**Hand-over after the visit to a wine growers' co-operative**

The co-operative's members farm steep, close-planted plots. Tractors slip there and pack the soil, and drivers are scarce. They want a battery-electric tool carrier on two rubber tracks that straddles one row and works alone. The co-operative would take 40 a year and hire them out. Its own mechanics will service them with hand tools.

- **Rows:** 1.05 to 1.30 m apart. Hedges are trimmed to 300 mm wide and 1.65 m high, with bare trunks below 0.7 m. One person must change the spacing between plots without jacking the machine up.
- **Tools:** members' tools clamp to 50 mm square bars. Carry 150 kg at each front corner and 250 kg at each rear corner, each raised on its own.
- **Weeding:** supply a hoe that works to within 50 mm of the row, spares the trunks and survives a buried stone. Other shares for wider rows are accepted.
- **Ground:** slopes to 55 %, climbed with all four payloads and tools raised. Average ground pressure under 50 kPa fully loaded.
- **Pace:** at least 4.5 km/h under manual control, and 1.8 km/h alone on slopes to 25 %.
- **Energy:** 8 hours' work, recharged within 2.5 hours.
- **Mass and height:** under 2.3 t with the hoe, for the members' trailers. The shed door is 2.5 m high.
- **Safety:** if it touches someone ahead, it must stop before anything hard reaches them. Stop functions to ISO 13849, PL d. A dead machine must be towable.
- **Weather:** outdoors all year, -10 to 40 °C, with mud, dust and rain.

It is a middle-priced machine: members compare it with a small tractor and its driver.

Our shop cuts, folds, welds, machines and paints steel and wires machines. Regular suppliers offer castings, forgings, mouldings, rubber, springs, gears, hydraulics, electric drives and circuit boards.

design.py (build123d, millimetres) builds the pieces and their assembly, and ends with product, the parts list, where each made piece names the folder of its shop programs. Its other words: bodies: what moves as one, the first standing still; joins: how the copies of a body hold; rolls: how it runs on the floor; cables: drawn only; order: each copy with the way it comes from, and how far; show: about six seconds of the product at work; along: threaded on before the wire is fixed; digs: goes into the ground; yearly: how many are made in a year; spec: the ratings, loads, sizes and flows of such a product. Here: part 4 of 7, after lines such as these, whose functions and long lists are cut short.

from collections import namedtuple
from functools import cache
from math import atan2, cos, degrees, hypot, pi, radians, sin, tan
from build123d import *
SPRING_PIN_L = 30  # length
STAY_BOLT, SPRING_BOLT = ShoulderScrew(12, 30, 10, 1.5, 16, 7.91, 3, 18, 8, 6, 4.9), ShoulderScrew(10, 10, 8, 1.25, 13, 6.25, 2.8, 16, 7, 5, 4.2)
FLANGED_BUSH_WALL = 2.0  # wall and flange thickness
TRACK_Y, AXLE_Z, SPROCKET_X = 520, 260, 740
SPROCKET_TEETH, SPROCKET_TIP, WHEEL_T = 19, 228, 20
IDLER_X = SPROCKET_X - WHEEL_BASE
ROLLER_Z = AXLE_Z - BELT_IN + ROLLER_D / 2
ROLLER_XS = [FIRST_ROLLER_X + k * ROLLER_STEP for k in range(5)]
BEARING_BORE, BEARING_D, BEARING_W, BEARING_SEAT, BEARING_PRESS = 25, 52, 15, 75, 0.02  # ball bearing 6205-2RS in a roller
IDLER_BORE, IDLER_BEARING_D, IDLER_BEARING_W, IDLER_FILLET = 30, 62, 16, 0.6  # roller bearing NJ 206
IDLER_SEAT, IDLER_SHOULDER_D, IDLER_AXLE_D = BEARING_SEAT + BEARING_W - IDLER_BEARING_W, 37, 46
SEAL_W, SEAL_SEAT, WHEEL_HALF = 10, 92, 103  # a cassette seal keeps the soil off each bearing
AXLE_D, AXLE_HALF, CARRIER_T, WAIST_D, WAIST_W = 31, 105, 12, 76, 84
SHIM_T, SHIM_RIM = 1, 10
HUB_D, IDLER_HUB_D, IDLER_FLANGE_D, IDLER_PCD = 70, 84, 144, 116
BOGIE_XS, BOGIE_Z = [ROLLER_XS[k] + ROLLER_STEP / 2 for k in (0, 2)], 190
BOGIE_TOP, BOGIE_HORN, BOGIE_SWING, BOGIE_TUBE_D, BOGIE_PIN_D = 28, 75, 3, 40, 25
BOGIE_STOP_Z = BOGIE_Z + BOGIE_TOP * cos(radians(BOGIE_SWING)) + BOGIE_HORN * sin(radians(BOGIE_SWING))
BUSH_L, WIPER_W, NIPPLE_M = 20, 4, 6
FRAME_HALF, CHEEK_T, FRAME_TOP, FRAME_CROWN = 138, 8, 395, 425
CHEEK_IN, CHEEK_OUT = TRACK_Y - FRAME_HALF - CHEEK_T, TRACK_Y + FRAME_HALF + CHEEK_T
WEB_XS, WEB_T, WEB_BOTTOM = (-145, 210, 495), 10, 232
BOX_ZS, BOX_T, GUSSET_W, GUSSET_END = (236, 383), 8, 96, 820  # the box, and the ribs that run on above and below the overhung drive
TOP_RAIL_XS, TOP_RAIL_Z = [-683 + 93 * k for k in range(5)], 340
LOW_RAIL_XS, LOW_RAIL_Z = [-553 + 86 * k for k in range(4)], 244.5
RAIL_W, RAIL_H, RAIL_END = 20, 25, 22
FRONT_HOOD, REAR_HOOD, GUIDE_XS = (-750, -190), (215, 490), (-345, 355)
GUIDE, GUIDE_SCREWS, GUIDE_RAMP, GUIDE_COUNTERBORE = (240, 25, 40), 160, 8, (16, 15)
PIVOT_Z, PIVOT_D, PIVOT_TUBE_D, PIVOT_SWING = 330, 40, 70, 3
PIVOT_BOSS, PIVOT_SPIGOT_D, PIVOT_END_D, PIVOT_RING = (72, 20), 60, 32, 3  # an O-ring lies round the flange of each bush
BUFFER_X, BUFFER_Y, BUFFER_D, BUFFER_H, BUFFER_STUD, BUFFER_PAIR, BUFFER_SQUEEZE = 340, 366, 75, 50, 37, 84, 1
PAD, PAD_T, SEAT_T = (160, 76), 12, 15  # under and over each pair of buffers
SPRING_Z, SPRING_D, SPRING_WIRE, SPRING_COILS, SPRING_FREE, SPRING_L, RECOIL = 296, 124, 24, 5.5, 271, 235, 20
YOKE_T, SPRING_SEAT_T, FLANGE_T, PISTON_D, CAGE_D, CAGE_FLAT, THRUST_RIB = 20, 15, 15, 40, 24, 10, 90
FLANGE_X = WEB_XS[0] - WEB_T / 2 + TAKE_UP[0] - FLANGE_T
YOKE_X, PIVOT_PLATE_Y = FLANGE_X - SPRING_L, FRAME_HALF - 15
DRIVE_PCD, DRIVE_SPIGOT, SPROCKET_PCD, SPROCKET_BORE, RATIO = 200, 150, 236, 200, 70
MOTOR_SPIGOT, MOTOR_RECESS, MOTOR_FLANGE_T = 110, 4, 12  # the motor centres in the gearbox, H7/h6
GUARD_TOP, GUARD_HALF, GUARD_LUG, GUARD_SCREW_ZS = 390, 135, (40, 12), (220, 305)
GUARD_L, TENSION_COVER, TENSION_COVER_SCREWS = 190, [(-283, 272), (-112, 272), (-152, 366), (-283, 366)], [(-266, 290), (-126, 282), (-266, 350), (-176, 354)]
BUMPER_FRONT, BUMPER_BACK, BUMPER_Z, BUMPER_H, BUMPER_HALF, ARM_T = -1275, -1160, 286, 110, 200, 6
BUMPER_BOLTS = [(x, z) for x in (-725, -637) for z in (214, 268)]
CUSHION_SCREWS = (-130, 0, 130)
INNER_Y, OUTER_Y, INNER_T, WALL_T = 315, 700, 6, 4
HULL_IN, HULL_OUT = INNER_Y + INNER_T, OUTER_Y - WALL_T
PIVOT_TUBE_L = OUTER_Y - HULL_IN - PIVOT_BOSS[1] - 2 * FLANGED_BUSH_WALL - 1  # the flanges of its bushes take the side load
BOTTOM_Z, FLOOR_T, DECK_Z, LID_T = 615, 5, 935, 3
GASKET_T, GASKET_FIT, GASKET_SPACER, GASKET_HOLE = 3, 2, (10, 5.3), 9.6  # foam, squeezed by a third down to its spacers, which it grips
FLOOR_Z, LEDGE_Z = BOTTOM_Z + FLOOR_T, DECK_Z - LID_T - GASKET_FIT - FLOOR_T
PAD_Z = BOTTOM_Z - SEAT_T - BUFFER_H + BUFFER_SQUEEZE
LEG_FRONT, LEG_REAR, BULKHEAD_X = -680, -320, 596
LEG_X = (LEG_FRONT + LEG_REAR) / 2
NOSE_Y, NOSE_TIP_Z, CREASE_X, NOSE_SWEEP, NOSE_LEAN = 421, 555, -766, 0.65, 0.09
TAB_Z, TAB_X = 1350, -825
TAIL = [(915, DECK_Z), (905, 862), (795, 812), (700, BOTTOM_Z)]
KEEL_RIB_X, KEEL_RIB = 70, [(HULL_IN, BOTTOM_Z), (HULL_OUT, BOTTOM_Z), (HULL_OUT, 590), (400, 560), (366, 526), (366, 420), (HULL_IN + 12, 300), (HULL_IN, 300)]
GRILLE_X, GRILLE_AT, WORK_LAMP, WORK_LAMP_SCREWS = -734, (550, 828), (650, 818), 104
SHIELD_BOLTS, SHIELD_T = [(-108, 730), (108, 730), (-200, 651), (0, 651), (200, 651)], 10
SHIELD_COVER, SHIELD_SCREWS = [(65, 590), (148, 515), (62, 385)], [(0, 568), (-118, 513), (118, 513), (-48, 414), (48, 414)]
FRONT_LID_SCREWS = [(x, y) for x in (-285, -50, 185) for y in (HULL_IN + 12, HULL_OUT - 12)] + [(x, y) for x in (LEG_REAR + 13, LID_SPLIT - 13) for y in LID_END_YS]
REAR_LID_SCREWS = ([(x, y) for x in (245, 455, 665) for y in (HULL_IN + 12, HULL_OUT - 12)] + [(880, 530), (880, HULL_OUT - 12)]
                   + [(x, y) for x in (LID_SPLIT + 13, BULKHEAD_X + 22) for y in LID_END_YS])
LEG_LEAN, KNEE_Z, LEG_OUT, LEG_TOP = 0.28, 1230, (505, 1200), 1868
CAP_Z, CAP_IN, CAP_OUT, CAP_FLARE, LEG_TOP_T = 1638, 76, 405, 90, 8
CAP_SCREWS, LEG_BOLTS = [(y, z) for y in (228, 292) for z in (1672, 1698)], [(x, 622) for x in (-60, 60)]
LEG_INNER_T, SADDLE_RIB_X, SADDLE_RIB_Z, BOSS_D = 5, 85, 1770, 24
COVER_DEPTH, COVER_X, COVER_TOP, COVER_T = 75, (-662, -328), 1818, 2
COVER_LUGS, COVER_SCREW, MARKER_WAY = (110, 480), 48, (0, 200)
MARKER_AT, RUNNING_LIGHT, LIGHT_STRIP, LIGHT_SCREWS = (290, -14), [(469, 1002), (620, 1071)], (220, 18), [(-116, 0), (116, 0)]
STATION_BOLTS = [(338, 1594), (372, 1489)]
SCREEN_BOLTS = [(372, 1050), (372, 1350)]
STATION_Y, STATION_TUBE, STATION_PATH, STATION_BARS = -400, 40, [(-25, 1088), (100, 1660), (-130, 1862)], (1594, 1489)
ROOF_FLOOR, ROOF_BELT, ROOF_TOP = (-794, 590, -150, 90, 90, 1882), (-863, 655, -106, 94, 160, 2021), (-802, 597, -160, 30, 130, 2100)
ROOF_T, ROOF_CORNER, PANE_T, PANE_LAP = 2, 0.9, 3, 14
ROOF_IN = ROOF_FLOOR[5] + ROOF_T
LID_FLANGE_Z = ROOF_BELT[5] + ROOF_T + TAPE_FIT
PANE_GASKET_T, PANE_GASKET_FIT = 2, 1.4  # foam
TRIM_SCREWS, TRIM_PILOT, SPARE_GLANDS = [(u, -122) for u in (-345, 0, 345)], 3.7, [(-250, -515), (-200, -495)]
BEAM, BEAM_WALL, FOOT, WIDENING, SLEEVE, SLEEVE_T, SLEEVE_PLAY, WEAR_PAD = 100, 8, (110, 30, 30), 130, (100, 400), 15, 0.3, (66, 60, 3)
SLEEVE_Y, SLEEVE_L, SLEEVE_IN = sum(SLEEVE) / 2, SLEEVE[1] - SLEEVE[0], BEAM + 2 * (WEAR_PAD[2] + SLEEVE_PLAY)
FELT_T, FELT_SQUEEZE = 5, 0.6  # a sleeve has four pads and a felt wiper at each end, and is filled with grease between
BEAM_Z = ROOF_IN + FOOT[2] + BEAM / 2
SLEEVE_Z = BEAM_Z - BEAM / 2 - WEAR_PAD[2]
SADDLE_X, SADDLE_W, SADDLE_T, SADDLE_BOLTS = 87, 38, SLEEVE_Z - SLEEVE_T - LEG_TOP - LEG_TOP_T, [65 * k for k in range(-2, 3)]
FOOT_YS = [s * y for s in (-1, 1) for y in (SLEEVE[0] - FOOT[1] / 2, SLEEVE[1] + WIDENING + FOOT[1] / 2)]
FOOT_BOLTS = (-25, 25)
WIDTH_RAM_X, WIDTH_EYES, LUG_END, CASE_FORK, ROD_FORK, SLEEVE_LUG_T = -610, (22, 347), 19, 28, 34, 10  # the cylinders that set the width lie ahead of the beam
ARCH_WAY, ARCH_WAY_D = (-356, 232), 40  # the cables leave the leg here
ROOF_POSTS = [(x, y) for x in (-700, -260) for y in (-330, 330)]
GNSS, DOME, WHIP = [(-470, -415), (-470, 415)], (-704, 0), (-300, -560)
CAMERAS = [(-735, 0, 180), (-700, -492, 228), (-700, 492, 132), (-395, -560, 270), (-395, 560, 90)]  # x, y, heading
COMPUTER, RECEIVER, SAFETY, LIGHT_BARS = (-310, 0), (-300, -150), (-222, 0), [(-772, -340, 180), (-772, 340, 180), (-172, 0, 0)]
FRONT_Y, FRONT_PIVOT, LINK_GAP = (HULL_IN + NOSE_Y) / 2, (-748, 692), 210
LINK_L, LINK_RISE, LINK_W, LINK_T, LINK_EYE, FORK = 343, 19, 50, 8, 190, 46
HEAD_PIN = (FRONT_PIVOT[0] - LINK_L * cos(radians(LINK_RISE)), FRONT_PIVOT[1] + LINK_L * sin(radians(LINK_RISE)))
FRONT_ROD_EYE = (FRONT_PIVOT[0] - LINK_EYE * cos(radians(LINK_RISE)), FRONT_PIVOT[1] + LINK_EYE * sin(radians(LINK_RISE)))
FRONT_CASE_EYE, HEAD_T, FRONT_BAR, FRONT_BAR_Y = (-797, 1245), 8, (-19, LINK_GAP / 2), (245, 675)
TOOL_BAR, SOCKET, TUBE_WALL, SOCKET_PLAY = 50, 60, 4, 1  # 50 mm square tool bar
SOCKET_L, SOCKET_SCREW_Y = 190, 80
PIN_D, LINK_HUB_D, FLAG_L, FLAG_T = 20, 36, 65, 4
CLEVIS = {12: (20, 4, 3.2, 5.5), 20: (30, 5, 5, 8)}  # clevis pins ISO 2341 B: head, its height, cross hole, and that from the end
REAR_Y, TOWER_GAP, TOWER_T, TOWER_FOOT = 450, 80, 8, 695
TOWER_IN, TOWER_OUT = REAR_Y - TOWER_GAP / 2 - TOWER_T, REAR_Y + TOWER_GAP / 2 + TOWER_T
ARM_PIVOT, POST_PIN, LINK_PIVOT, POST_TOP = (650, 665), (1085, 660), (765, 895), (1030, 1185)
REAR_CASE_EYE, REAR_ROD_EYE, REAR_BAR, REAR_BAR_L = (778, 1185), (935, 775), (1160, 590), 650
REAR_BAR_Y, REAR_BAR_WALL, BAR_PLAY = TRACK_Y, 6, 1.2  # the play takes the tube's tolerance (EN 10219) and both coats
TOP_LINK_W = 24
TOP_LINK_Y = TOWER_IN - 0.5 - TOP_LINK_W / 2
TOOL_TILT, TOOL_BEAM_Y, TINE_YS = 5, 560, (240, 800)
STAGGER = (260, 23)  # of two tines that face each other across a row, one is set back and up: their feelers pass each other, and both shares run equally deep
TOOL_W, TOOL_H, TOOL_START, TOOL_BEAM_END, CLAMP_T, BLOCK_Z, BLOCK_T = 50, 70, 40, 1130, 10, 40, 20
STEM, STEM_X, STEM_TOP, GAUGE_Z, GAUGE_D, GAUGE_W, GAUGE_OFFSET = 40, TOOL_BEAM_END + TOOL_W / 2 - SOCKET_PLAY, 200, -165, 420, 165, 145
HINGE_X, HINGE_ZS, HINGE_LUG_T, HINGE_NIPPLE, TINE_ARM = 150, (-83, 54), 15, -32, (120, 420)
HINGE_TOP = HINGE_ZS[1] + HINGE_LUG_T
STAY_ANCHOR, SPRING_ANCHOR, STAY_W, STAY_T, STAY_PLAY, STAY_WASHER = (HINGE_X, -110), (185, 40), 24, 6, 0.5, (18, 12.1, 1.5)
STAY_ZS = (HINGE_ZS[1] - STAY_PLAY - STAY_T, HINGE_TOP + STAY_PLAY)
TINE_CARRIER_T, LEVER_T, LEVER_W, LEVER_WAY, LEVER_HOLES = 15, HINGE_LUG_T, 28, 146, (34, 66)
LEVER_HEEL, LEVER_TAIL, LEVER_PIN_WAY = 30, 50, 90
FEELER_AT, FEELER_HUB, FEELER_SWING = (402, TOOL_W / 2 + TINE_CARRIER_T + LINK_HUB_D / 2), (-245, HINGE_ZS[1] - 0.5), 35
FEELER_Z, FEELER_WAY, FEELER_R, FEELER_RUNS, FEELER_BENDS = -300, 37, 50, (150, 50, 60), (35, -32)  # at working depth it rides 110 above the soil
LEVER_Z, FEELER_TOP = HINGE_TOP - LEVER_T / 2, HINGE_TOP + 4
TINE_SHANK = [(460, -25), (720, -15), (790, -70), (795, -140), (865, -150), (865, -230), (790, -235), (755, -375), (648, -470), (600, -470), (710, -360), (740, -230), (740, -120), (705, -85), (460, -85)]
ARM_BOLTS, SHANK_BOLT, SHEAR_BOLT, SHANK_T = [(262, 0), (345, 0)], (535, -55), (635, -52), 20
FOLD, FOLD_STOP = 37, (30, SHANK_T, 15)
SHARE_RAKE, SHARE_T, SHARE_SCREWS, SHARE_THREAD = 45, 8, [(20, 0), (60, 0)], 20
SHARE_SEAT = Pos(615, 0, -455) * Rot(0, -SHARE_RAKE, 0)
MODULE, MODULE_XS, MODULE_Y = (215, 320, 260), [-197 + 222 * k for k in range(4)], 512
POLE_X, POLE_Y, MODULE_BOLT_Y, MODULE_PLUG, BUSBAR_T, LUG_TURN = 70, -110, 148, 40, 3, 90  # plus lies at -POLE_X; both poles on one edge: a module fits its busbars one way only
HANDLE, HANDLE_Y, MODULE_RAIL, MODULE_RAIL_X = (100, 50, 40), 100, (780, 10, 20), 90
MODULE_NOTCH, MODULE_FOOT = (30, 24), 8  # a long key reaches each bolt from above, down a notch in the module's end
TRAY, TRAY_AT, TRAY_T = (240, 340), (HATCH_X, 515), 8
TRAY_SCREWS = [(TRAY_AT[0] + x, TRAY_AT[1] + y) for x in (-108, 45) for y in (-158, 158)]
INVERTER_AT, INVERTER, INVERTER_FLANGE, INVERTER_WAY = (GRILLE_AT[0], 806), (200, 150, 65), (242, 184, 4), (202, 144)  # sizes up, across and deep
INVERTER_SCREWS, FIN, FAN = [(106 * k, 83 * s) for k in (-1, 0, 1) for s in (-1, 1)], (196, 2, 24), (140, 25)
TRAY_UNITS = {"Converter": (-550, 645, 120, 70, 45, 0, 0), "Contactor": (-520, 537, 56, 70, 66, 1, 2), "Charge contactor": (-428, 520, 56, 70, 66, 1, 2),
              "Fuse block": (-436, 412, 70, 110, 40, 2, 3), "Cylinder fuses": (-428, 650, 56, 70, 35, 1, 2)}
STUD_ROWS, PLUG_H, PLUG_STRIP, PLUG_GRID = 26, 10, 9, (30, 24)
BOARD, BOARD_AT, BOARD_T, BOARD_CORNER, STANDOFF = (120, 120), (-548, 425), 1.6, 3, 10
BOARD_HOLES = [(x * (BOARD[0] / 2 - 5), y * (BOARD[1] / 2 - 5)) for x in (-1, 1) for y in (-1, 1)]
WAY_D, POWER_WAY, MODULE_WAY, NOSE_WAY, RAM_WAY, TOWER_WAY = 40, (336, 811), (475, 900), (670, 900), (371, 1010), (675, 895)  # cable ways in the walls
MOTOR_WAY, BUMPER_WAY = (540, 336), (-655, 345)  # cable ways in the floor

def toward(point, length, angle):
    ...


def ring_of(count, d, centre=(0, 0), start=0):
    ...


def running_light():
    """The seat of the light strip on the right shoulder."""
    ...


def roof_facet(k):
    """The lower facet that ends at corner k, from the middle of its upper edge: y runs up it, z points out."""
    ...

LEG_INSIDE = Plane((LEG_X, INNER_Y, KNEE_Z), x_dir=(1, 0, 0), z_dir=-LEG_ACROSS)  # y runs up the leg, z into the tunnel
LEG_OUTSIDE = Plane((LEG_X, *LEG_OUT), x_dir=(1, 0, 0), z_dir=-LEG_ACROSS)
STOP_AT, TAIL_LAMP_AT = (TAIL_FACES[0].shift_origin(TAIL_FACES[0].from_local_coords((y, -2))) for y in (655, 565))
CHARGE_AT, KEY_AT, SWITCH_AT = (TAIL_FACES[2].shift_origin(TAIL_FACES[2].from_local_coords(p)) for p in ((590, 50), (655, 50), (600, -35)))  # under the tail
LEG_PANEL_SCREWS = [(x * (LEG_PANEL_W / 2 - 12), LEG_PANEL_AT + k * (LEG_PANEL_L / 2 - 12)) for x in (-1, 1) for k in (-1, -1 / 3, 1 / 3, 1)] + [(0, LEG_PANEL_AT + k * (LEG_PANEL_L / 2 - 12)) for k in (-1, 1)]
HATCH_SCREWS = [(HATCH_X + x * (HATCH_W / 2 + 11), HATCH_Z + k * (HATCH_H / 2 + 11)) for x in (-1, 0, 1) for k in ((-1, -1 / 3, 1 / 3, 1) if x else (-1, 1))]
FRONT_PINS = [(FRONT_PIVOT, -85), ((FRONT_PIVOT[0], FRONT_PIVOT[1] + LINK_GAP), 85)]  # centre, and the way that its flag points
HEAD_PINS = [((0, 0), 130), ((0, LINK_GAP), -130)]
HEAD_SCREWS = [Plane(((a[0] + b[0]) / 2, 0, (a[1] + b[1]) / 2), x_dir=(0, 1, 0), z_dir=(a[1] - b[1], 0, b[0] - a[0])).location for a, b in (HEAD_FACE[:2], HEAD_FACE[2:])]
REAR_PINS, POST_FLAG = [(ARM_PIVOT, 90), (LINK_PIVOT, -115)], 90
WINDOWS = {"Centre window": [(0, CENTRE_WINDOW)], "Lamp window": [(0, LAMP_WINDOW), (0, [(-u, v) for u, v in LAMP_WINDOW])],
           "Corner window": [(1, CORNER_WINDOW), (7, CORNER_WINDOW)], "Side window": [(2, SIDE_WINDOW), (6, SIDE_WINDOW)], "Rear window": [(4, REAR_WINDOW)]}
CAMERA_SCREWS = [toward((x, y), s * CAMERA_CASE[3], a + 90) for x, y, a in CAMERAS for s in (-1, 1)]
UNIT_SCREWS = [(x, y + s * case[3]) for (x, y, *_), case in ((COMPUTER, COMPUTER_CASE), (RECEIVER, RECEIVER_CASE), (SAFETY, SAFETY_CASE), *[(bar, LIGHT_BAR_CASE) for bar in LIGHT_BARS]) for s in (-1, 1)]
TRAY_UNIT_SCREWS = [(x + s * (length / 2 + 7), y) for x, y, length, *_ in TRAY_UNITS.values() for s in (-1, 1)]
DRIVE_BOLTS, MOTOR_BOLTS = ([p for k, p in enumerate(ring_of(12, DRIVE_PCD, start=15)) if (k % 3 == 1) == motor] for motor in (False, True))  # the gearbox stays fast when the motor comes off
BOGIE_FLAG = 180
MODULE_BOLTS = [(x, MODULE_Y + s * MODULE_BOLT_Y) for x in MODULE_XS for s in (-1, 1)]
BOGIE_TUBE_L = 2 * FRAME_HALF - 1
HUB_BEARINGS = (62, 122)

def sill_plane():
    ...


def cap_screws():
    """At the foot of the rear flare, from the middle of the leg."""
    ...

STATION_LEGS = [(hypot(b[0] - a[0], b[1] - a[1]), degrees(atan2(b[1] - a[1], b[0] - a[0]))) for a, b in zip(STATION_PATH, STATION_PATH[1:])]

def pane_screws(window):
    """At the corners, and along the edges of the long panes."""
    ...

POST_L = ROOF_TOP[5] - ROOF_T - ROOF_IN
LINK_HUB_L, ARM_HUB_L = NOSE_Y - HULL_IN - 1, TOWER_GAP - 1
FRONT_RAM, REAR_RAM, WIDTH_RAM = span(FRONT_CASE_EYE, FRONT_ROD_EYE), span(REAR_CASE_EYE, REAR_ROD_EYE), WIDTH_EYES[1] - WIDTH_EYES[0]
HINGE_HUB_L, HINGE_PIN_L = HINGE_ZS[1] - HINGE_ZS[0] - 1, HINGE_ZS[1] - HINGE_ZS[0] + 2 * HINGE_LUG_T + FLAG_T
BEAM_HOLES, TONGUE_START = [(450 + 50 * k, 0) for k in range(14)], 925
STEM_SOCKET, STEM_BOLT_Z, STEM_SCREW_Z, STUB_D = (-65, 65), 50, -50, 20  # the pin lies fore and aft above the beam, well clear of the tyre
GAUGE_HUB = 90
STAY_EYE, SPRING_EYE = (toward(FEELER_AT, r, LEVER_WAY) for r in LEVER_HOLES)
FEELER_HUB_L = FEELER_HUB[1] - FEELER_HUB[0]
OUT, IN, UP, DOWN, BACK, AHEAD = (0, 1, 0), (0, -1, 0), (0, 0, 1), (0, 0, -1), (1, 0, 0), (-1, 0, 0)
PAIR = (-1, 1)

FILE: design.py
def at(point, way=UP, x=None):
    """The piece's origin at the point, its z along way."""
    return Plane(point, x_dir=x or (OUT if way in (BACK, AHEAD) else BACK), z_dir=way).location


def across(point, y, way=OUT, turn=0):
    """The same for a piece whose axis lies across the robot, at (x, z); its x is turned up by so many degrees."""
    return at((point[0], y, point[1]), way, (cos(radians(turn)), 0, sin(radians(turn))))


def ends(point, y, half, turn=0):
    """Two places on one cross axis, half to each side of y, that face away from each other."""
    return [across(point, y + s * half, (0, s, 0), turn) for s in PAIR]


def seats(hubs, length, depth):
    """The same in each of these hubs, so deep under its ends."""
    return [hub * at((0, 0, s * (length / 2 - depth)), (0, 0, s)) for hub in hubs for s in PAIR]


def mirrored(place, about="y"):
    """The mirror image of a place, for a piece that is symmetric along its own x, y or z."""
    plane = Plane(place)
    origin, x, z = (Vector(v.X, -v.Y, v.Z) for v in (plane.origin, plane.x_dir, plane.z_dir))
    return Plane(origin, x_dir=-x if about == "x" else x, z_dir=-z if about == "z" else z).location


def both(*places, about="y"):
    """Places on the right, and their mirror images on the left."""
    return [mirrored(place, about) for place in places] + list(places)


def on_tines(*places, about="y"):
    """Places on a tine, for the inner and the outer one of each side; the inner one mirrors the outer. The left outer and the right inner one are set back."""
    found = []
    for side in (0, 1):
        for outer, y in enumerate(TINE_YS):
            back, up = (0, 0) if outer == side else STAGGER
            own = [TOOL * Pos(back, y, up) * (place if outer else mirrored(place, about)) for place in places]
            found += own if side else [mirrored(place, about) for place in own]
    return found


def heading(start, end, z):
    """A level place at start whose x points at end."""
    return Pos(*start, z) * Rot(0, 0, degrees(atan2(end[1] - start[1], end[0] - start[0])))


def hanging(top, low, y, motor):
    """A cylinder that hangs from top toward low, its motor behind (1) or ahead (-1)."""
    up = Vector(top[0] - low[0], 0, top[1] - low[1]).normalized()
    return Plane((top[0], y, top[1]), x_dir=Vector(up.Z, 0, -up.X) * motor, z_dir=up).location


def beside(pin, way):
    return toward(pin, FLAG_L, way)


SPROCKET, IDLER, PIVOT = (SPROCKET_X, AXLE_Z), (IDLER_X, AXLE_Z), (0, PIVOT_Z)
WHEELS = [(x, ROLLER_Z) for x in ROLLER_XS] + [IDLER]
BOGIES = [(x, BOGIE_Z) for x in BOGIE_XS]
CARRIER_Y, RAIL_Y = AXLE_HALF + CARRIER_T / 2, FRAME_HALF - RAIL_W / 2
GEARBOX, MOTOR = across(SPROCKET, CHEEK_IN + CHEEK_T, OUT, 180), across(SPROCKET, CHEEK_IN, IN)
CONES = [GEARBOX * Pos(0, 0, HUB_BEARINGS[0]), GEARBOX * Pos(0, 0, HUB_BEARINGS[1] + 28) * Rot(180, 0, 0)]
GUIDE_SEATS = [Pos(x + s * GUIDE_SCREWS / 2, TRACK_Y, FRAME_CROWN + GUIDE[2] - GUIDE_COUNTERBORE[1]) for x in GUIDE_XS for s in PAIR]
PIVOT_TUBE_Y, PIVOT_PIN_Y = (HULL_IN + PIVOT_BOSS[1] + OUTER_Y) / 2, (INNER_Y + OUTER_Y + SHIELD_T) / 2
FLANGE = at((FLANGE_X, TRACK_Y, SPRING_Z), AHEAD)
LINK_ROOTS, LINK_ENDS = ([(x, z + k * LINK_GAP) for k in (0, 1)] for x, z in (FRONT_PIVOT, HEAD_PIN))
HEAD = Pos(HEAD_PIN[0], 0, HEAD_PIN[1])
HEAD_BAR = HEAD * Pos(FRONT_BAR[0], 0, FRONT_BAR[1])
HULL_FLAG_Y, HEAD_FLAG_Y, POST_FLAG_Y = INNER_Y - FLAG_T, HULL_IN - HEAD_T - FLAG_T, TOWER_OUT + FLAG_T
TOOL = Pos(REAR_BAR[0], 0, REAR_BAR[1]) * Rot(0, -TOOL_TILT, 0)
FLAGS = ([across(pin, HULL_FLAG_Y, IN, way) for pin, way in FRONT_PINS] + [HEAD * across(pin, HEAD_FLAG_Y, IN, way) for pin, way in HEAD_PINS]
         + [across(pin, HULL_FLAG_Y, IN, way) for pin, way in REAR_PINS] + [across(POST_PIN, POST_FLAG_Y, OUT, POST_FLAG)]
         + [across(p, CHEEK_IN - FLAG_T, IN, BOGIE_FLAG) for p in BOGIES])
HINGE_FLAGS = on_tines(at((HINGE_X, 0, HINGE_TOP + FLAG_T), UP, AHEAD))
ALL_FLAGS = [mirrored(place) for place in FLAGS] + HINGE_FLAGS[:2] + FLAGS + HINGE_FLAGS[2:]
BOGIE_TUBES, ARM_HUBS = [across(p, TRACK_Y) for p in BOGIES], [across(p, REAR_Y, turn=-90) for p in (ARM_PIVOT, POST_PIN)]
LINK_HUBS = [across(p, FRONT_Y, turn=way - LINK_RISE) for pair in zip(LINK_ROOTS, LINK_ENDS) for p, way in zip(pair, (180, 0))]
NIPPLE_SEAT = at((LINK_HUB_D / 2, 0, 0), BACK)
FRONT_CASE, REAR_CASE = hanging(FRONT_CASE_EYE, FRONT_ROD_EYE, FRONT_Y, 1), hanging(REAR_CASE_EYE, REAR_ROD_EYE, REAR_Y, -1)
FORK_Y = (FORK + LINK_T) / 2
WIDTH_CASE, SLEEVE_FLOOR = at((WIDTH_RAM_X, WIDTH_EYES[0], BEAM_Z), IN, AHEAD), Pos(LEG_X, SLEEVE_Y, SLEEVE_Z)
SLEEVE_AXIS = SLEEVE_FLOOR * Pos(0, 0, SLEEVE_IN / 2)
COVER = LEG_OUTSIDE.location * Pos(sum(COVER_X) / 2 - LEG_X, 0, 0)
COVER_HALF = (COVER_X[1] - COVER_X[0]) / 2
CLAMP_YS, SIDE_PLATE_Y = (TOOL_BEAM_Y, *TINE_YS), (TOOL_W + CLAMP_T) / 2
SCREW_PADS = [HEAD_BAR * Pos(0, FRONT_Y + SOCKET_SCREW_Y, SOCKET / 2), TOOL * at((TOOL_BEAM_END + TOOL_W, TOOL_BEAM_Y, STEM_SCREW_Z), BACK)]
GAUGES = [TOOL * across((STEM_X, GAUGE_Z), s * TOOL_BEAM_Y) for s in PAIR]
HINGE, FEELER_SEAT = Pos(HINGE_X, 0, sum(HINGE_ZS) / 2), Pos(*FEELER_AT, sum(FEELER_HUB) / 2)
CARRIER_FACE, SHANK_Y = TOOL_W / 2 + TINE_CARRIER_T, (TOOL_W - SHANK_T) / 2
FEELERS = on_tines(Pos(*FEELER_AT) * Rot(0, 0, FEELER_WAY))
BEAM_BOLTS = [TOOL * across(p, s * TOOL_BEAM_Y - TOOL_W / 2, IN) for s in PAIR for p in BEAM_HOLES[-2:]]  # both wheels stand to the right of their beams, and the bolts draw out to the left
POLE_Z, TRAY_TOP = FLOOR_Z + MODULE[2] + PLUG_H, FLOOR_Z + TRAY_T
INVERTER_SEAT = at((LEG_FRONT + WALL_T, *INVERTER_AT), BACK, UP)
LUGS = [Pos(x + s * POLE_X, MODULE_Y + POLE_Y, POLE_Z) * Rot(0, 0, -LUG_TURN * (s > 0)) for x, s in zip(MODULE_XS[::3], PAIR)]
GASKET_SEATS = ([Pos(x, y, LEDGE_Z + FLOOR_T) for x, y in FRONT_LID_SCREWS + REAR_LID_SCREWS] + [across(p, INNER_Y, IN) for p in HATCH_SCREWS]
                + [LEG_INSIDE.location * Pos(*p) for p in LEG_PANEL_SCREWS])
# the 12 mm clevis pins: where each head lies, what the pin passes through, and its length
CLEVIS_PINS = {"Eye pin": ([across(p, y - FORK / 2 - LINK_T, IN) for p, y in ((FRONT_ROD_EYE, FRONT_Y), (REAR_ROD_EYE, REAR_Y))], FORK + 2 * LINK_T, 75),
               "Hanger pin": ([across(FRONT_CASE_EYE, FRONT_Y - 22, IN)], 44, 55),
               "Stem pin": ([TOOL * at((TOOL_BEAM_END + TOOL_W, TOOL_BEAM_Y, STEM_BOLT_Z), BACK)], TOOL_W, 60),
               "Beam pin": ([Pos(WIDTH_RAM_X, WIDTH_EYES[0], BEAM_Z + CASE_FORK / 2 + LINK_T)], CASE_FORK + 2 * LINK_T, 55),
               "Sleeve pin": ([Pos(WIDTH_RAM_X, WIDTH_EYES[1], BEAM_Z + ROD_FORK / 2 + SLEEVE_LUG_T)], ROD_FORK + 2 * SLEEVE_LUG_T, 65)}
TOP_PIN, TOP_PIN_L = across(POST_TOP, TOP_LINK_Y - TOP_LINK_W / 2 - 3.3, IN), 140
TOWER_PIN, TOWER_PIN_L = across(REAR_CASE_EYE, TOWER_IN, IN), 110  # 20 thick: under a hanging load one of 12 would bear 300 MPa
PANE_DEPTH = ROOF_T + PANE_GASKET_FIT + PANE_T
PANES, PANE_GASKETS = ({name + word: [roof_facet(facet).location * Pos(0, 0, -depth) * Rot(0, 180 * k * (name == "Lamp window"), 0) for k, (facet, _) in enumerate(windows)] for name, windows in WINDOWS.items()}
                       for word, depth in (("", PANE_DEPTH - PANE_T / 2), (" gasket", ROOF_T + PANE_GASKET_T / 2)))
PANE_SCREWS = [roof_facet(facet).location * Pos(*p) for facet, window in sum(WINDOWS.values(), []) for p in pane_screws(window)]
SLOPE = degrees(atan2(DECK_Z - BOTTOM_Z, 815 - TAIL[-1][0]))

PLACES = {
    # track frame
    "Inner cheek": both(Pos(0, CHEEK_IN + CHEEK_T / 2, 0)),
    "Outer cheek": both(Pos(0, CHEEK_OUT - CHEEK_T / 2, 0)),
    "Frame web": both(*[Pos(x, TRACK_Y, 0) for x in WEB_XS]),
    "Box plate": both(*[Pos(sum(WEB_XS[1:]) / 2, TRACK_Y, z) for z in BOX_ZS]),
    "Low gusset": [Pos(0, -CHEEK_IN - CHEEK_T - GUSSET_W, 0), Pos(0, CHEEK_IN + CHEEK_T, 0)],
    "Top gusset": both(Pos(WEB_XS[2] + WEB_T / 2, CHEEK_IN + CHEEK_T, BOX_ZS[1]), about="z"),
    "Pivot plate": both(Pos(0, TRACK_Y + PIVOT_PLATE_Y, 0)),
    "Thrust rib": both(Pos(WEB_XS[0] + WEB_T / 2, CHEEK_IN + CHEEK_T, SPRING_Z), about="z"),
    "Pivot tube": both(across(PIVOT, PIVOT_TUBE_Y)),
    "Pivot bush": both(*ends(PIVOT, PIVOT_TUBE_Y, PIVOT_TUBE_L / 2)),
    "Pivot seal": both(*ends(PIVOT, PIVOT_TUBE_Y, PIVOT_TUBE_L / 2 + FLANGED_BUSH_WALL / 2 + 0.25)),
    "Front hood": both(Pos(0, TRACK_Y, 0)),
    "Rear hood": both(Pos(0, TRACK_Y, 0)),
    "Belt guide": both(*[Pos(x, TRACK_Y, FRAME_CROWN) for x in GUIDE_XS]),
    "Guide washer": both(*GUIDE_SEATS),
    "Guide screw": both(*[p * Pos(0, 0, 1.6) for p in GUIDE_SEATS]),
    "Buffer pad": both(*[Pos(s * BUFFER_X, BUFFER_Y, PAD_Z - PAD_T / 2) for s in PAIR]),
    "Buffer": both(*[Pos(s * BUFFER_X + t * BUFFER_PAIR / 2, BUFFER_Y, PAD_Z) for s in PAIR for t in PAIR]),
    "Bogie stop": both(*[Pos(x, TRACK_Y, BOGIE_STOP_Z + WEB_T / 2) for x in BOGIE_XS]),
    "Motor guard": both(Pos(SPROCKET_X, CHEEK_IN, 0), about="x"),
    "Guard lug": both(*[Pos(SPROCKET_X + s * (GUARD_HALF - WALL_T - GUARD_LUG[1] / 2), CHEEK_IN - GUARD_LUG[0] / 2, 0) for s in PAIR]),
    "Guard screw": both(*[at((SPROCKET_X + s * GUARD_HALF, CHEEK_IN - GUARD_LUG[0] / 2, z), (s, 0, 0)) for s in PAIR for z in GUARD_SCREW_ZS]),
    "Top rail": both(*[Pos(0, TRACK_Y + s * RAIL_Y, TOP_RAIL_Z) for s in PAIR]),
    "Low rail": both(*[Pos(0, TRACK_Y + s * RAIL_Y, LOW_RAIL_Z) for s in PAIR]),
    "Rail bolt": both(*[p for xs, z in ((TOP_RAIL_XS, TOP_RAIL_Z), (LOW_RAIL_XS, LOW_RAIL_Z)) for x in xs for p in ends((x, z), TRACK_Y, FRAME_HALF + CHEEK_T)]),
    "Tension cover": both(Pos(0, CHEEK_OUT + COVER_T / 2, 0)),
    "Tension screw": both(*[across(p, CHEEK_OUT + COVER_T) for p in TENSION_COVER_SCREWS]),
    # wheels: five rollers from the front, then the idler
    "Roller": both(*[across(p, TRACK_Y) for p in WHEELS[:5]]),
    "Idler hub": both(across(IDLER, TRACK_Y)),
    "Idler": both(across(IDLER, TRACK_Y)),
    "Idler bolt": both(*[across(p, TRACK_Y - WHEEL_T / 2, IN) for p in ring_of(6, IDLER_PCD, IDLER)]),
    "Wheel axle": both(*[across(p, TRACK_Y) for p in WHEELS[:5]]),
    "Idler axle": both(across(IDLER, TRACK_Y)),
    "Bearing outer ring": both(*[q for p in WHEELS[:5] for q in ends(p, TRACK_Y, BEARING_SEAT)]),
    "Bearing inner ring": both(*[q for p in WHEELS[:5] for q in ends(p, TRACK_Y, BEARING_SEAT)]),
    "Idler bearing outer ring": both(*ends(IDLER, TRACK_Y, IDLER_SEAT)),
    "Idler bearing inner ring": both(*ends(IDLER, TRACK_Y, IDLER_SEAT)),
    "Wheel seal": both(*[q for p in WHEELS[:5] for q in ends(p, TRACK_Y, SEAL_SEAT)]),
    "Idler seal": both(*ends(IDLER, TRACK_Y, SEAL_SEAT)),
    "Axle spacer": both(*[q for p in WHEELS[:5] for q in ends(p, TRACK_Y, BEARING_SEAT + BEARING_W)]),
    "Idler spacer": both(*ends(IDLER, TRACK_Y, IDLER_SEAT + IDLER_BEARING_W)),
    "Axle shim": both(*[q for p in WHEELS[:5] for q in ends(p, TRACK_Y, AXLE_HALF - SHIM_T, -90)]),
    "Idler shim": both(*ends(IDLER, TRACK_Y, AXLE_HALF - SHIM_T, -90)),
    "Axle cap": both(*[q for p in WHEELS for q in ends(p, TRACK_Y, AXLE_HALF + CARRIER_T)]),
    "Axle bolt": both(*[q for p in WHEELS for q in ends(p, TRACK_Y, AXLE_HALF + CARRIER_T + INNER_T)]),
    "Axle hanger": both(*[Pos(0, TRACK_Y + s * CARRIER_Y, 0) for s in PAIR]),
    "Bogie plate": both(*[Pos(x, TRACK_Y + s * CARRIER_Y, z) for x, z in BOGIES for s in PAIR]),
    "Bogie tube": both(*BOGIE_TUBES),
    "Bogie bush": both(*seats(BOGIE_TUBES, BOGIE_TUBE_L, WIPER_W + BUSH_L)),
    "Bogie wiper": both(*seats(BOGIE_TUBES, BOGIE_TUBE_L, WIPER_W)),
    "Bogie pin": both(*FLAGS[7:]),
    "Bogie nipple": both(*FLAGS[7:]),
    "Bogie cap": both(*[across(p, CHEEK_OUT) for p in BOGIES]),
    "Bogie bolt": both(*[across(p, CHEEK_OUT + INNER_T) for p in BOGIES]),
    # tensioner
    "Yoke side": both(*[Pos(0, TRACK_Y + s * CARRIER_Y, 0) for s in PAIR]),
    "Yoke shoe": both(*[Pos(-455, TRACK_Y + s * (RAIL_Y - 1), (TOP_RAIL_Z + LOW_RAIL_Z) / 2) for s in PAIR]),
    "Yoke plate": both(Pos(YOKE_X - YOKE_T / 2, TRACK_Y, SPRING_Z)),
    "Spring seat": both(at((YOKE_X, TRACK_Y, SPRING_Z), BACK)),
    "Recoil spring": both(at((YOKE_X, TRACK_Y, SPRING_Z), BACK)),
    "Grease cylinder": both(FLANGE),
    "Grease piston": both(at((WEB_XS[0] - WEB_T / 2, TRACK_Y, SPRING_Z), AHEAD)),
    "Tension nut": both(FLANGE * Pos(0, 0, SPRING_L)),
    # drive
    "Gearbox spindle": both(GEARBOX),
    "Gearbox hub": both(GEARBOX),
    "Gearbox sun": both(GEARBOX * Rot(0, 0, 180)),
    "Hub bearing cone": both(*CONES),
    "Hub bearing cup": both(*CONES),
    "Face seal": both(GEARBOX),
    "Sprocket": both(across(SPROCKET, TRACK_Y, OUT, 180), about="x"),
    "Sprocket bolt": both(*[across(p, TRACK_Y + WHEEL_T / 2) for p in ring_of(8, SPROCKET_PCD, SPROCKET)]),
    "Motor case": both(MOTOR, about="x"),
    "Motor rotor": both(MOTOR),
    "Motor brake": both(MOTOR),
    "Motor encoder": both(MOTOR, about="x"),
    "Drive bolt": both(*[MOTOR * Pos(*p) for p in DRIVE_BOLTS]),
    "Motor bolt": both(*[MOTOR * Pos(*p, MOTOR_FLANGE_T) for p in MOTOR_BOLTS]),
    "Track belt": both(Pos(0, TRACK_Y, 0)),
    # bumper
    "Right bumper arm": both(Pos(0, TRACK_Y, 0)),
    "Left bumper arm": both(Pos(0, TRACK_Y, 0)),
    "Bumper beam": both(Pos(BUMPER_BACK, TRACK_Y, BUMPER_Z)),
    "Bumper cushion": both(Pos(BUMPER_BACK, TRACK_Y, BUMPER_Z)),
    "Cushion screw": both(*[at((BUMPER_BACK + WALL_T, TRACK_Y + y, BUMPER_Z), BACK) for y in CUSHION_SCREWS]),
    "Bumper bolt": both(*[q for p in BUMPER_BOLTS for q in ends(p, TRACK_Y, FRAME_HALF + CHEEK_T + ARM_T)]),
    # hull
    "Hull floor": both(Pos(0, 0, BOTTOM_Z + FLOOR_T / 2), about="z"),
    "Inner wall": both(Pos(0, INNER_Y + INNER_T / 2, 0)),
    "Keel rib": both(*[Pos(s * KEEL_RIB_X, 0, 0) for s in PAIR], about="x"),
    "Buffer seat": both(*[Pos(s * BUFFER_X, 0, BOTTOM_Z - SEAT_T / 2) for s in PAIR], about="z"),
    "Floor boss": both(*[at((x, y, BOTTOM_Z), DOWN) for x, y in MODULE_BOLTS]),
    "Nose cheek": both(Pos(0, NOSE_Y + INNER_T / 2, 0)),
    "Hanger tab": both(Pos(0, FRONT_Y, TAB_Z)),
    "Leg front": both(Pos(LEG_FRONT + WALL_T / 2, 0, 0), about="x"),
    "Weld boss": [at((x, s * y, z), way) for s, rear in zip(PAIR, (STATION_BOLTS, SCREEN_BOLTS))
                  for x, way, bolts in ((LEG_FRONT + WALL_T, BACK, STATION_BOLTS), (LEG_REAR - WALL_T, AHEAD, rear)) for y, z in bolts],

    "Bulkhead": both(Pos(BULKHEAD_X + WALL_T / 2, 0, 0), about="x"),
    "Grille": both(Pos(GRILLE_X, 0, 0), about="x"),
    "Recess sill": both(sill_plane().location, about="z"),
    "Deck frame": both(Pos(0, 0, LEDGE_Z + FLOOR_T / 2), about="z"),
    "Deck gasket": both(Pos(0, 0, LEDGE_Z + FLOOR_T + GASKET_T / 2), about="z"),
    "Hatch gasket": both(Pos(0, INNER_Y - GASKET_T / 2, 0)),
    "Panel gasket": both(LEG_INSIDE.location, about="x"),
    "Gasket spacer": both(*GASKET_SEATS),
    "Inner tail": both(Pos(TAIL[-1][0], (HULL_IN + TOWER_IN) / 2, BOTTOM_Z) * Rot(0, -SLOPE, 0) * Pos(110, 0, LID_T / 2)),
    "Tower plate": both(*[Pos(0, REAR_Y + s * (TOWER_GAP + TOWER_T) / 2, 0) for s in PAIR]),
    "Tower cap": both(Pos(0, REAR_Y, 0)),
    "Shield backing": both(Pos(0, HULL_OUT - SHIELD_T / 2, 0)),
    "Shield": both(Pos(0, OUTER_Y + SHIELD_T / 2, 0)),
    "Shield bolt": both(*[across(p, OUTER_Y + SHIELD_T) for p in SHIELD_BOLTS]),
    "Shield cover": both(Pos(0, OUTER_Y + SHIELD_T + COVER_T / 2, 0)),
    "Shield screw": both(*[across(p, OUTER_Y + SHIELD_T + COVER_T) for p in SHIELD_SCREWS]),
    "Pivot boss": both(across(PIVOT, INNER_Y)),
    "Pivot pin": both(across(PIVOT, HULL_IN + PIVOT_BOSS[1])),
    "Pivot cap": both(*ends(PIVOT, PIVOT_PIN_Y, PIVOT_PIN_Y - INNER_Y)),
    "Pivot bolt": both(*ends(PIVOT, PIVOT_PIN_Y, PIVOT_PIN_Y - INNER_Y + INNER_T)),
    "Front lid": both(Pos(0, 0, DECK_Z - LID_T / 2), about="z"),
    "Rear lid": both(Pos(0, 0, DECK_Z - LID_T / 2), about="z"),
    "Lid screw": both(*[Pos(x, y, DECK_Z) for x, y in FRONT_LID_SCREWS + REAR_LID_SCREWS]),
    "Hatch": both(Pos(0, INNER_Y - GASKET_FIT - COVER_T / 2, 0)),
    "Hatch screw": both(*[across(p, INNER_Y - GASKET_FIT - COVER_T, IN) for p in HATCH_SCREWS]),
    # leg
    "Leg inner": both(LEG_INSIDE.location, about="x"),
    "Leg outer": both(LEG_OUTSIDE.location, about="x"),
    "Saddle rib": both(*[Pos(LEG_X + s * SADDLE_RIB_X, 0, 0) for s in PAIR], about="x"),
    "Leg panel": both(LEG_INSIDE.location * Pos(0, 0, GASKET_FIT), about="x"),
    "Panel screw": both(*[LEG_INSIDE.location * Pos(*p, GASKET_FIT + COVER_T) for p in LEG_PANEL_SCREWS]),
    "Leg cover": both(COVER, about="x"),
    "Cover lug": both(*[COVER * Pos(s * (COVER_HALF - COVER_T - INNER_T / 2), up, 0) for s in PAIR for up in COVER_LUGS], about="x"),
    "Cover screw": both(*[COVER * at((s * COVER_HALF, up, -COVER_SCREW), (s, 0, 0)) for s in PAIR for up in COVER_LUGS]),
    "Marker strip": both(COVER * at((-COVER_HALF, *MARKER_AT), AHEAD)),
    "Blanking bolt": both(*[at((LEG_FRONT, y, z), AHEAD) for y, z in STATION_BOLTS]),  # they close spare mounting points
    "Cap screw": both(*[Pos(LEG_X, 0, 0) * p for p in cap_screws()]),
    "Leg bolt": both(*[LEG_INSIDE.location * Pos(*p) for p in LEG_BOLTS]),
    "Cap side": both(Pos(LEG_X, CAP_OUT - COVER_T / 2, (LEG_TOP + COVER_TOP + 2) / 2)),
    "Leg top": both(Pos(LEG_X, 0, LEG_TOP + LEG_TOP_T / 2), about="z"),
    "Saddle": both(*[Pos(LEG_X + s * SADDLE_X, SLEEVE_Y, LEG_TOP + LEG_TOP_T) for s in PAIR]),
    "Sleeve base": both(SLEEVE_FLOOR),
    "Sleeve side": both(*[SLEEVE_FLOOR * Pos(s * (SLEEVE_IN + SLEEVE_T) / 2, 0, 0) for s in PAIR]),
    "Saddle cap": both(SLEEVE_FLOOR * Pos(0, 0, SLEEVE_IN)),
    "Wear pad": both(*[SLEEVE_AXIS * Rot(0, 90 * k, 0) * Pos(0, s * ((SLEEVE_L - WEAR_PAD[1]) / 2 - FELT_T), -SLEEVE_IN / 2) for k in range(4) for s in PAIR]),
    "Sleeve wiper": both(*[SLEEVE_AXIS * place for place in ends((0, 0), 0, SLEEVE_L / 2 - FELT_T)]),
    "Sleeve nipple": both(SLEEVE_FLOOR * Pos(0, 0, SLEEVE_IN + SLEEVE_T)),
    "Sleeve lug": both(*[Pos(WIDTH_RAM_X, WIDTH_EYES[1], BEAM_Z + s * (ROD_FORK + SLEEVE_LUG_T) / 2) for s in PAIR], about="z"),
    "Saddle bolt": both(*[SLEEVE_FLOOR * Pos(s * SADDLE_X, y, 0) for s in PAIR for y in SADDLE_BOLTS]),
    "Width ram head": both(WIDTH_CASE),
    "Width ram tube": both(WIDTH_CASE),
    "Width ram rod": both(WIDTH_CASE * Pos(0, 0, -WIDTH_RAM)),
    "Beam pin": both(*CLEVIS_PINS["Beam pin"][0]),
    "Sleeve pin": both(*CLEVIS_PINS["Sleeve pin"][0]),
    # guard on the left deck, screen on the right
    "Guard post": [Pos(STATION_PATH[0][0], STATION_Y, STATION_PATH[0][1]) * Rot(0, -STATION_LEGS[0][1], 0)],
    "Guard brace": [Pos(STATION_PATH[1][0], STATION_Y, STATION_PATH[1][1]) * Rot(0, -STATION_LEGS[1][1], 0)],
    "Upper guard rail": [Pos(LEG_REAR + INNER_T, STATION_Y, STATION_BARS[0])],
    "Lower guard rail": [Pos(LEG_REAR + INNER_T, STATION_Y, STATION_BARS[1])],
    "Guard plate": [Pos(LEG_REAR, 0, 0)],
    "Guard foot": [Location()],
    "Guard bolt": [at((LEG_REAR + INNER_T, -y, z), BACK) for y, z in STATION_BOLTS],
    "Leg screen": [Location()],
    "Screen bolt": [at((LEG_REAR + COVER_T, y, z), BACK) for y, z in SCREEN_BOLTS],
    # roof
    "Roof tray": [Location()],
    "Roof lid": [Location()],
    "Roof flange": [Pos(0, 0, z) for z in (ROOF_BELT[5], LID_FLANGE_Z)],
    "Roof tape": [Pos(0, 0, ROOF_BELT[5] + ROOF_T)],
    "Saddle brush": both(*[Pos(LEG_X + s * SADDLE_X, SLEEVE_Y, ROOF_FLOOR[5]) for s in PAIR], about="x"),
    "Cable brush": both(Pos(*ARCH_WAY, ROOF_IN), about="x"),
    **PANES,
    **PANE_GASKETS,
    "Pane screw": PANE_SCREWS,
    "Pane nut": [p * Pos(0, 0, -PANE_DEPTH) * Rot(180, 0, 0) for p in PANE_SCREWS],
    "Trim screw": [roof_facet(4).location * Pos(*p) for p in TRIM_SCREWS],
    "Spare gland": [at((*p, ROOF_FLOOR[5]), DOWN) for p in SPARE_GLANDS],  # for the leads of tools that hang under the roof
    "Gland nut": [Pos(*p, ROOF_IN) for p in SPARE_GLANDS],
    "Cross beam": [Pos(LEG_X, 0, BEAM_Z)],
    "Beam lug": [Pos(WIDTH_RAM_X, 0, BEAM_Z + s * (CASE_FORK + LINK_T) / 2) for s in PAIR],
    "Beam foot": [Pos(LEG_X, y, ROOF_IN) for y in FOOT_YS],
    "Foot bolt": [at((LEG_X + x, y, ROOF_FLOOR[5]), DOWN) for x in FOOT_BOLTS for y in FOOT_YS],
    "Roof post": [Pos(x, y, ROOF_IN + POST_L / 2) for x, y in ROOF_POSTS],
    "Post screw": [at((x, y, z), way) for z, way in ((ROOF_FLOOR[5], DOWN), (ROOF_TOP[5], UP)) for x, y in ROOF_POSTS],
    "Camera": [Pos(x, y, ROOF_IN) * Rot(0, 0, a) for x, y, a in CAMERAS],
    "Computer": [Pos(*COMPUTER, ROOF_IN)],
    "Receiver": [Pos(*RECEIVER, ROOF_IN)],
    "Safety controller": [Pos(*SAFETY, ROOF_IN)],
    "Light bar": [Pos(x, y, ROOF_IN) * Rot(0, 0, a) for x, y, a in LIGHT_BARS],
    "Unit screw": [at((x, y, ROOF_FLOOR[5]), DOWN) for x, y in CAMERA_SCREWS + UNIT_SCREWS],
    "Satellite antenna": [Pos(*p, ROOF_TOP[5]) for p in GNSS],
    "Dome antenna": [Pos(*DOME, ROOF_TOP[5])],
    "Whip aerial": [Pos(*WHIP, ROOF_TOP[5])],
    "Antenna nut": [at((*p, ROOF_TOP[5] - ROOF_T), DOWN) for p in (*GNSS, DOME, WHIP)],
    # front carrier: the lower link first
    "Link bar": both(*[Pos(x, FRONT_Y + s * FORK_Y, z) * Rot(0, LINK_RISE, 0) for x, z in LINK_ROOTS for s in PAIR]),
    "Link hub": both(*LINK_HUBS),
    "Link bush": both(*seats(LINK_HUBS, LINK_HUB_L, WIPER_W + BUSH_L)),
    "Link wiper": both(*seats(LINK_HUBS, LINK_HUB_L, WIPER_W)),
    "Link nipple": both(*[hub * NIPPLE_SEAT for hub in LINK_HUBS]),
    "Head cheek": both(*[HEAD * Pos(0, FRONT_Y + s * (NOSE_Y - HULL_IN + HEAD_T) / 2, 0) for s in PAIR]),
    "Head face": both(HEAD * Pos(0, FRONT_Y, 0)),
    "Head screw": both(*[HEAD * Pos(0, FRONT_Y, 0) * place for place in HEAD_SCREWS]),
    "Bar socket": both(HEAD_BAR * Pos(0, FRONT_Y, 0), about="x"),
    "Front bar": both(HEAD_BAR * Pos(0, sum(FRONT_BAR_Y) / 2, -SOCKET_PLAY)),
    "Bar plug": both(*[HEAD_BAR * q for q in ends((0, -SOCKET_PLAY), sum(FRONT_BAR_Y) / 2, (FRONT_BAR_Y[1] - FRONT_BAR_Y[0]) / 2)]),
    "Screw pad": both(*SCREW_PADS),
    "Socket screw": both(*[p * Pos(0, 0, 30 - TUBE_WALL - 2 * SOCKET_PLAY) for p in SCREW_PADS]),
    "Socket jam nut": both(*[p * Pos(0, 0, PAD_T) for p in SCREW_PADS]),
    "Front pin": both(*FLAGS[:4]),
    "Arm pin": both(FLAGS[4]),
    "Short pin": both(*FLAGS[5:7]),
    "Pin flag": ALL_FLAGS,
    "Flag screw": [p * Pos(FLAG_L, 0, 0) for p in ALL_FLAGS],
    "Pin cap": both(*[across(p, NOSE_Y + HEAD_T) for p in LINK_ENDS]),
    "Cap bolt": both(*[across(p, NOSE_Y + HEAD_T + FLAG_T) for p in LINK_ENDS]),
    "Hanger": both(Pos(FRONT_CASE_EYE[0], FRONT_Y, TAB_Z - CHEEK_T)),
    "Hanger nut": both(Pos(FRONT_CASE_EYE[0], FRONT_Y, TAB_Z)),
    "Hanger pin": both(*CLEVIS_PINS["Hanger pin"][0]),
    "Front ram head": both(FRONT_CASE),
    "Front ram tube": both(FRONT_CASE),
    "Front ram rod": both(FRONT_CASE * Pos(0, 0, -FRONT_RAM)),
    "Eye pin": both(*CLEVIS_PINS["Eye pin"][0]),
    "Pin washer": both(*[p * Pos(0, 0, -grip - 2.5) for heads, grip, _ in CLEVIS_PINS.values() for p in heads]),
    "Split pin": both(*[p * Pos(0, 0, CLEVIS[12][3] - length) for heads, _, length in CLEVIS_PINS.values() for p in heads]),
    # rear lift
    "Lift arm": both(*[Pos(0, REAR_Y + s * FORK_Y, 0) for s in PAIR]),
    "Arm web": both(Pos(0, REAR_Y, 0)),
    "Arm floor": both(Pos(0, REAR_Y, 0)),
    "Arm hub": both(*ARM_HUBS),
    "Arm bush": both(*seats(ARM_HUBS, ARM_HUB_L, WIPER_W + BUSH_L)),
    "Arm wiper": both(*seats(ARM_HUBS, ARM_HUB_L, WIPER_W)),
    "Arm nipple": both(*[hub * NIPPLE_SEAT for hub in ARM_HUBS]),
    "Post cheek": both(*[Pos(0, REAR_Y + s * (TOWER_GAP + TOWER_T) / 2, 0) for s in PAIR]),
    "Post back": both(Pos(0, REAR_Y, 0)),
    "Rear bar": both(TOOL * Pos(0, REAR_BAR_Y, 0)),
    "Top link": both(Pos(LINK_PIVOT[0], TOP_LINK_Y, LINK_PIVOT[1]) * Rot(0, -degrees(atan2(POST_TOP[1] - LINK_PIVOT[1], POST_TOP[0] - LINK_PIVOT[0])), 0)),
    "Link spacer": both(across(LINK_PIVOT, HULL_IN)),
    "Top pin": both(TOP_PIN),
    "Top washer": both(TOP_PIN * Pos(0, 0, -3), across(POST_TOP, TOWER_OUT)),
    "Top split pin": both(TOP_PIN * Pos(0, 0, CLEVIS[20][3] - TOP_PIN_L)),
    "Tower pin": both(TOWER_PIN),
    "Tower washer": both(across(REAR_CASE_EYE, TOWER_OUT)),
    "Tower split pin": both(TOWER_PIN * Pos(0, 0, CLEVIS[20][3] - TOWER_PIN_L)),
    "Rear ram head": both(REAR_CASE),
    "Rear ram tube": both(REAR_CASE),
    "Rear ram rod": both(REAR_CASE * Pos(0, 0, -REAR_RAM)),
    # cultivator: the beam's clamp first, then those of the inner and the outer tine
    "Clamp plate": both(*[TOOL * Pos(0, TOOL_BEAM_Y + s * SIDE_PLATE_Y, 0) for s in PAIR]),
    **{name: [TOOL * Pos(0, side * (y + s * SIDE_PLATE_Y), 0) for side, y in zip(PAIR, ys) for s in PAIR] for name, ys in (("Hinge plate", TINE_YS), ("Long hinge plate", TINE_YS[::-1]))},
    "Clamp block": both(TOOL * Pos(0, TOOL_BEAM_Y, BLOCK_Z)),
    "Tine block": both(*[TOOL * Pos(0, y, BLOCK_Z) for y in TINE_YS]),
    "Clamp screw": both(*[TOOL * Pos(0, y, TOOL_BAR / 2 + 50) for y in CLAMP_YS]),
    "Clamp jam nut": both(*[TOOL * Pos(0, y, BLOCK_Z + BLOCK_T) for y in CLAMP_YS]),
    "Tool beam": both(TOOL * Pos(0, TOOL_BEAM_Y, 0)),
    "Lower hinge lug": on_tines(Pos(0, 0, HINGE_ZS[0] - HINGE_LUG_T / 2)),
    "Upper hinge lug": on_tines(Pos(0, 0, HINGE_ZS[1] + HINGE_LUG_T / 2), about="z"),
    "Hinge pin": HINGE_FLAGS,
    "Hinge hub": on_tines(HINGE),
    "Hinge bush": on_tines(*seats([HINGE], HINGE_HUB_L, WIPER_W + BUSH_L)),
    "Hinge wiper": on_tines(*seats([HINGE], HINGE_HUB_L, WIPER_W)),
    "Hinge nipple": on_tines(HINGE * at((BOGIE_TUBE_D / 2, 0, HINGE_NIPPLE), BACK)),
    "Tine arm": on_tines(Location()),
    "Crush sleeve": on_tines(*[across(p, -TOOL_W / 2) for p in ARM_BOLTS]),
    "Tine carrier": on_tines(Pos(0, CARRIER_FACE - TINE_CARRIER_T / 2, 0)),
    "Fold stop": on_tines(Pos(SHANK_BOLT[0], SHANK_Y, SHANK_BOLT[1]) * Rot(0, -FOLD, 0) * Pos(TINE_SHANK[-1][0] - SHANK_BOLT[0], 0, TINE_SHANK[-1][1] - SHANK_BOLT[1])),
    "Carrier bolt": on_tines(*[across(p, CARRIER_FACE) for p in ARM_BOLTS]),
    "Carrier nut": on_tines(*[across(p, -TOOL_W / 2, IN) for p in ARM_BOLTS]),
    "Tine shank": on_tines(Pos(0, SHANK_Y, 0)),
    "Shank bolt": on_tines(across(SHANK_BOLT, CARRIER_FACE)),
    "Shank nut": on_tines(across(SHANK_BOLT, SHANK_Y - SHANK_T / 2, IN)),
    "Shear bolt": on_tines(across(SHEAR_BOLT, CARRIER_FACE)),
    "Shear nut": on_tines(across(SHEAR_BOLT, SHANK_Y - SHANK_T / 2, IN)),
    "Share": on_tines(Pos(0, SHANK_Y, 0) * SHARE_SEAT),
    "Share screw": on_tines(*[Pos(0, SHANK_Y, 0) * SHARE_SEAT * Pos(*p, SHARE_T) for p in SHARE_SCREWS]),
    "Feeler hub": on_tines(FEELER_SEAT),
    "Feeler bush": on_tines(*seats([FEELER_SEAT], FEELER_HUB_L, WIPER_W + BUSH_L)),
    "Feeler wiper": on_tines(*seats([FEELER_SEAT], FEELER_HUB_L, WIPER_W)),
    "Feeler nipple": on_tines(FEELER_SEAT * NIPPLE_SEAT),
    "Feeler": FEELERS[::3],
    "Left feeler": FEELERS[1:3],
    "Feeler lever": on_tines(Pos(*FEELER_AT, LEVER_Z), about="z"),
    "Lever pin": on_tines(Pos(*FEELER_AT, LEVER_Z) * Rot(0, 0, LEVER_PIN_WAY) * at((SPRING_PIN_L / 2, 0, 0), BACK, UP)),
    "Tine stay": on_tines(*[heading(STAY_ANCHOR, STAY_EYE, z) for z in STAY_ZS]),
    "Stay washer": on_tines(*[Pos(*p, STAY_ZS[1] + STAY_T) for p in (STAY_ANCHOR, STAY_EYE)]),
    "Stay bolt": on_tines(*[Pos(*p, STAY_ZS[0]) for p in (STAY_ANCHOR, STAY_EYE)]),
    "Stay nut": on_tines(*[at((*p, STAY_ZS[0]), DOWN) for p in (STAY_ANCHOR, STAY_EYE)]),
    "Feeler spring": on_tines(heading(SPRING_ANCHOR, SPRING_EYE, HINGE_TOP + SPRING_BOLT.length / 2)),
    "Spring bolt": on_tines(*[Pos(*p, HINGE_TOP) for p in (SPRING_ANCHOR, SPRING_EYE)]),
    "Socket tongue": [TOOL * Pos(0, s * TOOL_BEAM_Y - SOCKET_PLAY, 0) for s in PAIR],
    "Nut bar": [TOOL * across((0, 0), s * TOOL_BEAM_Y - TOOL_W / 2 + 2 * TUBE_WALL) for s in PAIR],
    "Beam bolt": BEAM_BOLTS,
    "Stem socket": both(TOOL * Pos(STEM_X + SOCKET_PLAY, TOOL_BEAM_Y, 0)),
    "Stem": both(TOOL * Pos(STEM_X, TOOL_BEAM_Y, 0)),
    "Stem plug": both(TOOL * Pos(STEM_X, TOOL_BEAM_Y, STEM_TOP)),
    "Stem pin": both(*CLEVIS_PINS["Stem pin"][0]),
    "Stub axle": GAUGES,
    "Gauge rim": [p * Pos(0, 0, GAUGE_OFFSET) for p in GAUGES],
    "Gauge tyre": [p * Pos(0, 0, GAUGE_OFFSET) for p in GAUGES],
    "Wheel cap": [p * Pos(0, 0, GAUGE_OFFSET + GAUGE_HUB / 2 + 0.3) for p in GAUGES],
    "Wheel bolt": [p * Pos(0, 0, GAUGE_OFFSET + GAUGE_HUB / 2 + 0.3 + FLAG_T) for p in GAUGES],
    # electrics
    "Battery module": both(*[Pos(x, MODULE_Y, FLOOR_Z) for x in MODULE_XS], about="x"),
    "Module rail": both(*[Pos(MODULE_RAIL_X, MODULE_Y + s * ((MODULE[1] + MODULE_RAIL[1]) / 2 + 1), FLOOR_Z) for s in PAIR]),
    "Module bolt": both(*[Pos(x, y, FLOOR_Z + MODULE_FOOT) for x, y in MODULE_BOLTS]),
    "Busbar": both(*[Pos((a + b) / 2, MODULE_Y + POLE_Y, POLE_Z) for a, b in zip(MODULE_XS, MODULE_XS[1:])]),
    "Cable lug": both(*LUGS),
    "Pole bolt": both(*[Pos(x + s * POLE_X, MODULE_Y + POLE_Y, POLE_Z + BUSBAR_T) for x in MODULE_XS for s in PAIR]),
    "Electronics tray": both(Pos(0, 0, FLOOR_Z + TRAY_T / 2), about="z"),
    "Tray screw": both(*[at((x, y, BOTTOM_Z), DOWN) for x, y in TRAY_SCREWS]),
    "Inverter": both(INVERTER_SEAT),
    "Inverter fan": both(INVERTER_SEAT * Pos(GRILLE_AT[1] - INVERTER_AT[1], 0, -FIN[2])),
    "Inverter screw": both(*[INVERTER_SEAT * Pos(*p, INVERTER_FLANGE[2]) for p in INVERTER_SCREWS]),
    **{name: both(Pos(x, y, TRAY_TOP), about="x") for name, (x, y, *_) in TRAY_UNITS.items()},
    "Ear screw": both(*[Pos(x, y, TRAY_TOP + 3) for x, y in TRAY_UNIT_SCREWS]),
    "Standoff": both(*[Pos(BOARD_AT[0] + x, BOARD_AT[1] + y, TRAY_TOP) for x, y in BOARD_HOLES]),
    "Control board": both(Pos(*BOARD_AT, TRAY_TOP + STANDOFF), about="x"),
    "Board screw": both(*[Pos(BOARD_AT[0] + x, BOARD_AT[1] + y, TRAY_TOP + STANDOFF + BOARD_T) for x, y in BOARD_HOLES]),
    "Stop button": both(STOP_AT.location),
    "Stop nut": both(STOP_AT.location * Pos(0, 0, -LID_T - 6)),
    "Key switch": both(KEY_AT.location),
    "Key nut": both(KEY_AT.location * Pos(0, 0, -LID_T - 6)),
    "Main switch": both(SWITCH_AT.location, about="x"),
    "Switch nut": both(SWITCH_AT.location * Pos(0, 0, -LID_T - 6)),
    "Charge socket": both(CHARGE_AT.location),
    "Socket nut": both(CHARGE_AT.location * Pos(0, 0, -LID_T - 6)),
    "Tail lamp": both(TAIL_LAMP_AT.location),
    "Work lamp": both(at((GRILLE_X - WALL_T / 2, *WORK_LAMP), AHEAD, UP)),
    "Lamp screw": both(*[at((GRILLE_X - WALL_T / 2 - 6, WORK_LAMP[0], WORK_LAMP[1] + s * WORK_LAMP_SCREWS / 2), AHEAD) for s in PAIR]),
    "Running light": both(running_light().location),
    "Light screw": both(*[running_light().location * Pos(*p, COVER_T) for p in LIGHT_SCREWS]),

    "Motor entry": both(Pos(*MOTOR_WAY, BOTTOM_Z + FLOOR_T / 2)),
    "Power entry": both(at((LEG_REAR - WALL_T / 2, *POWER_WAY), BACK, UP)),
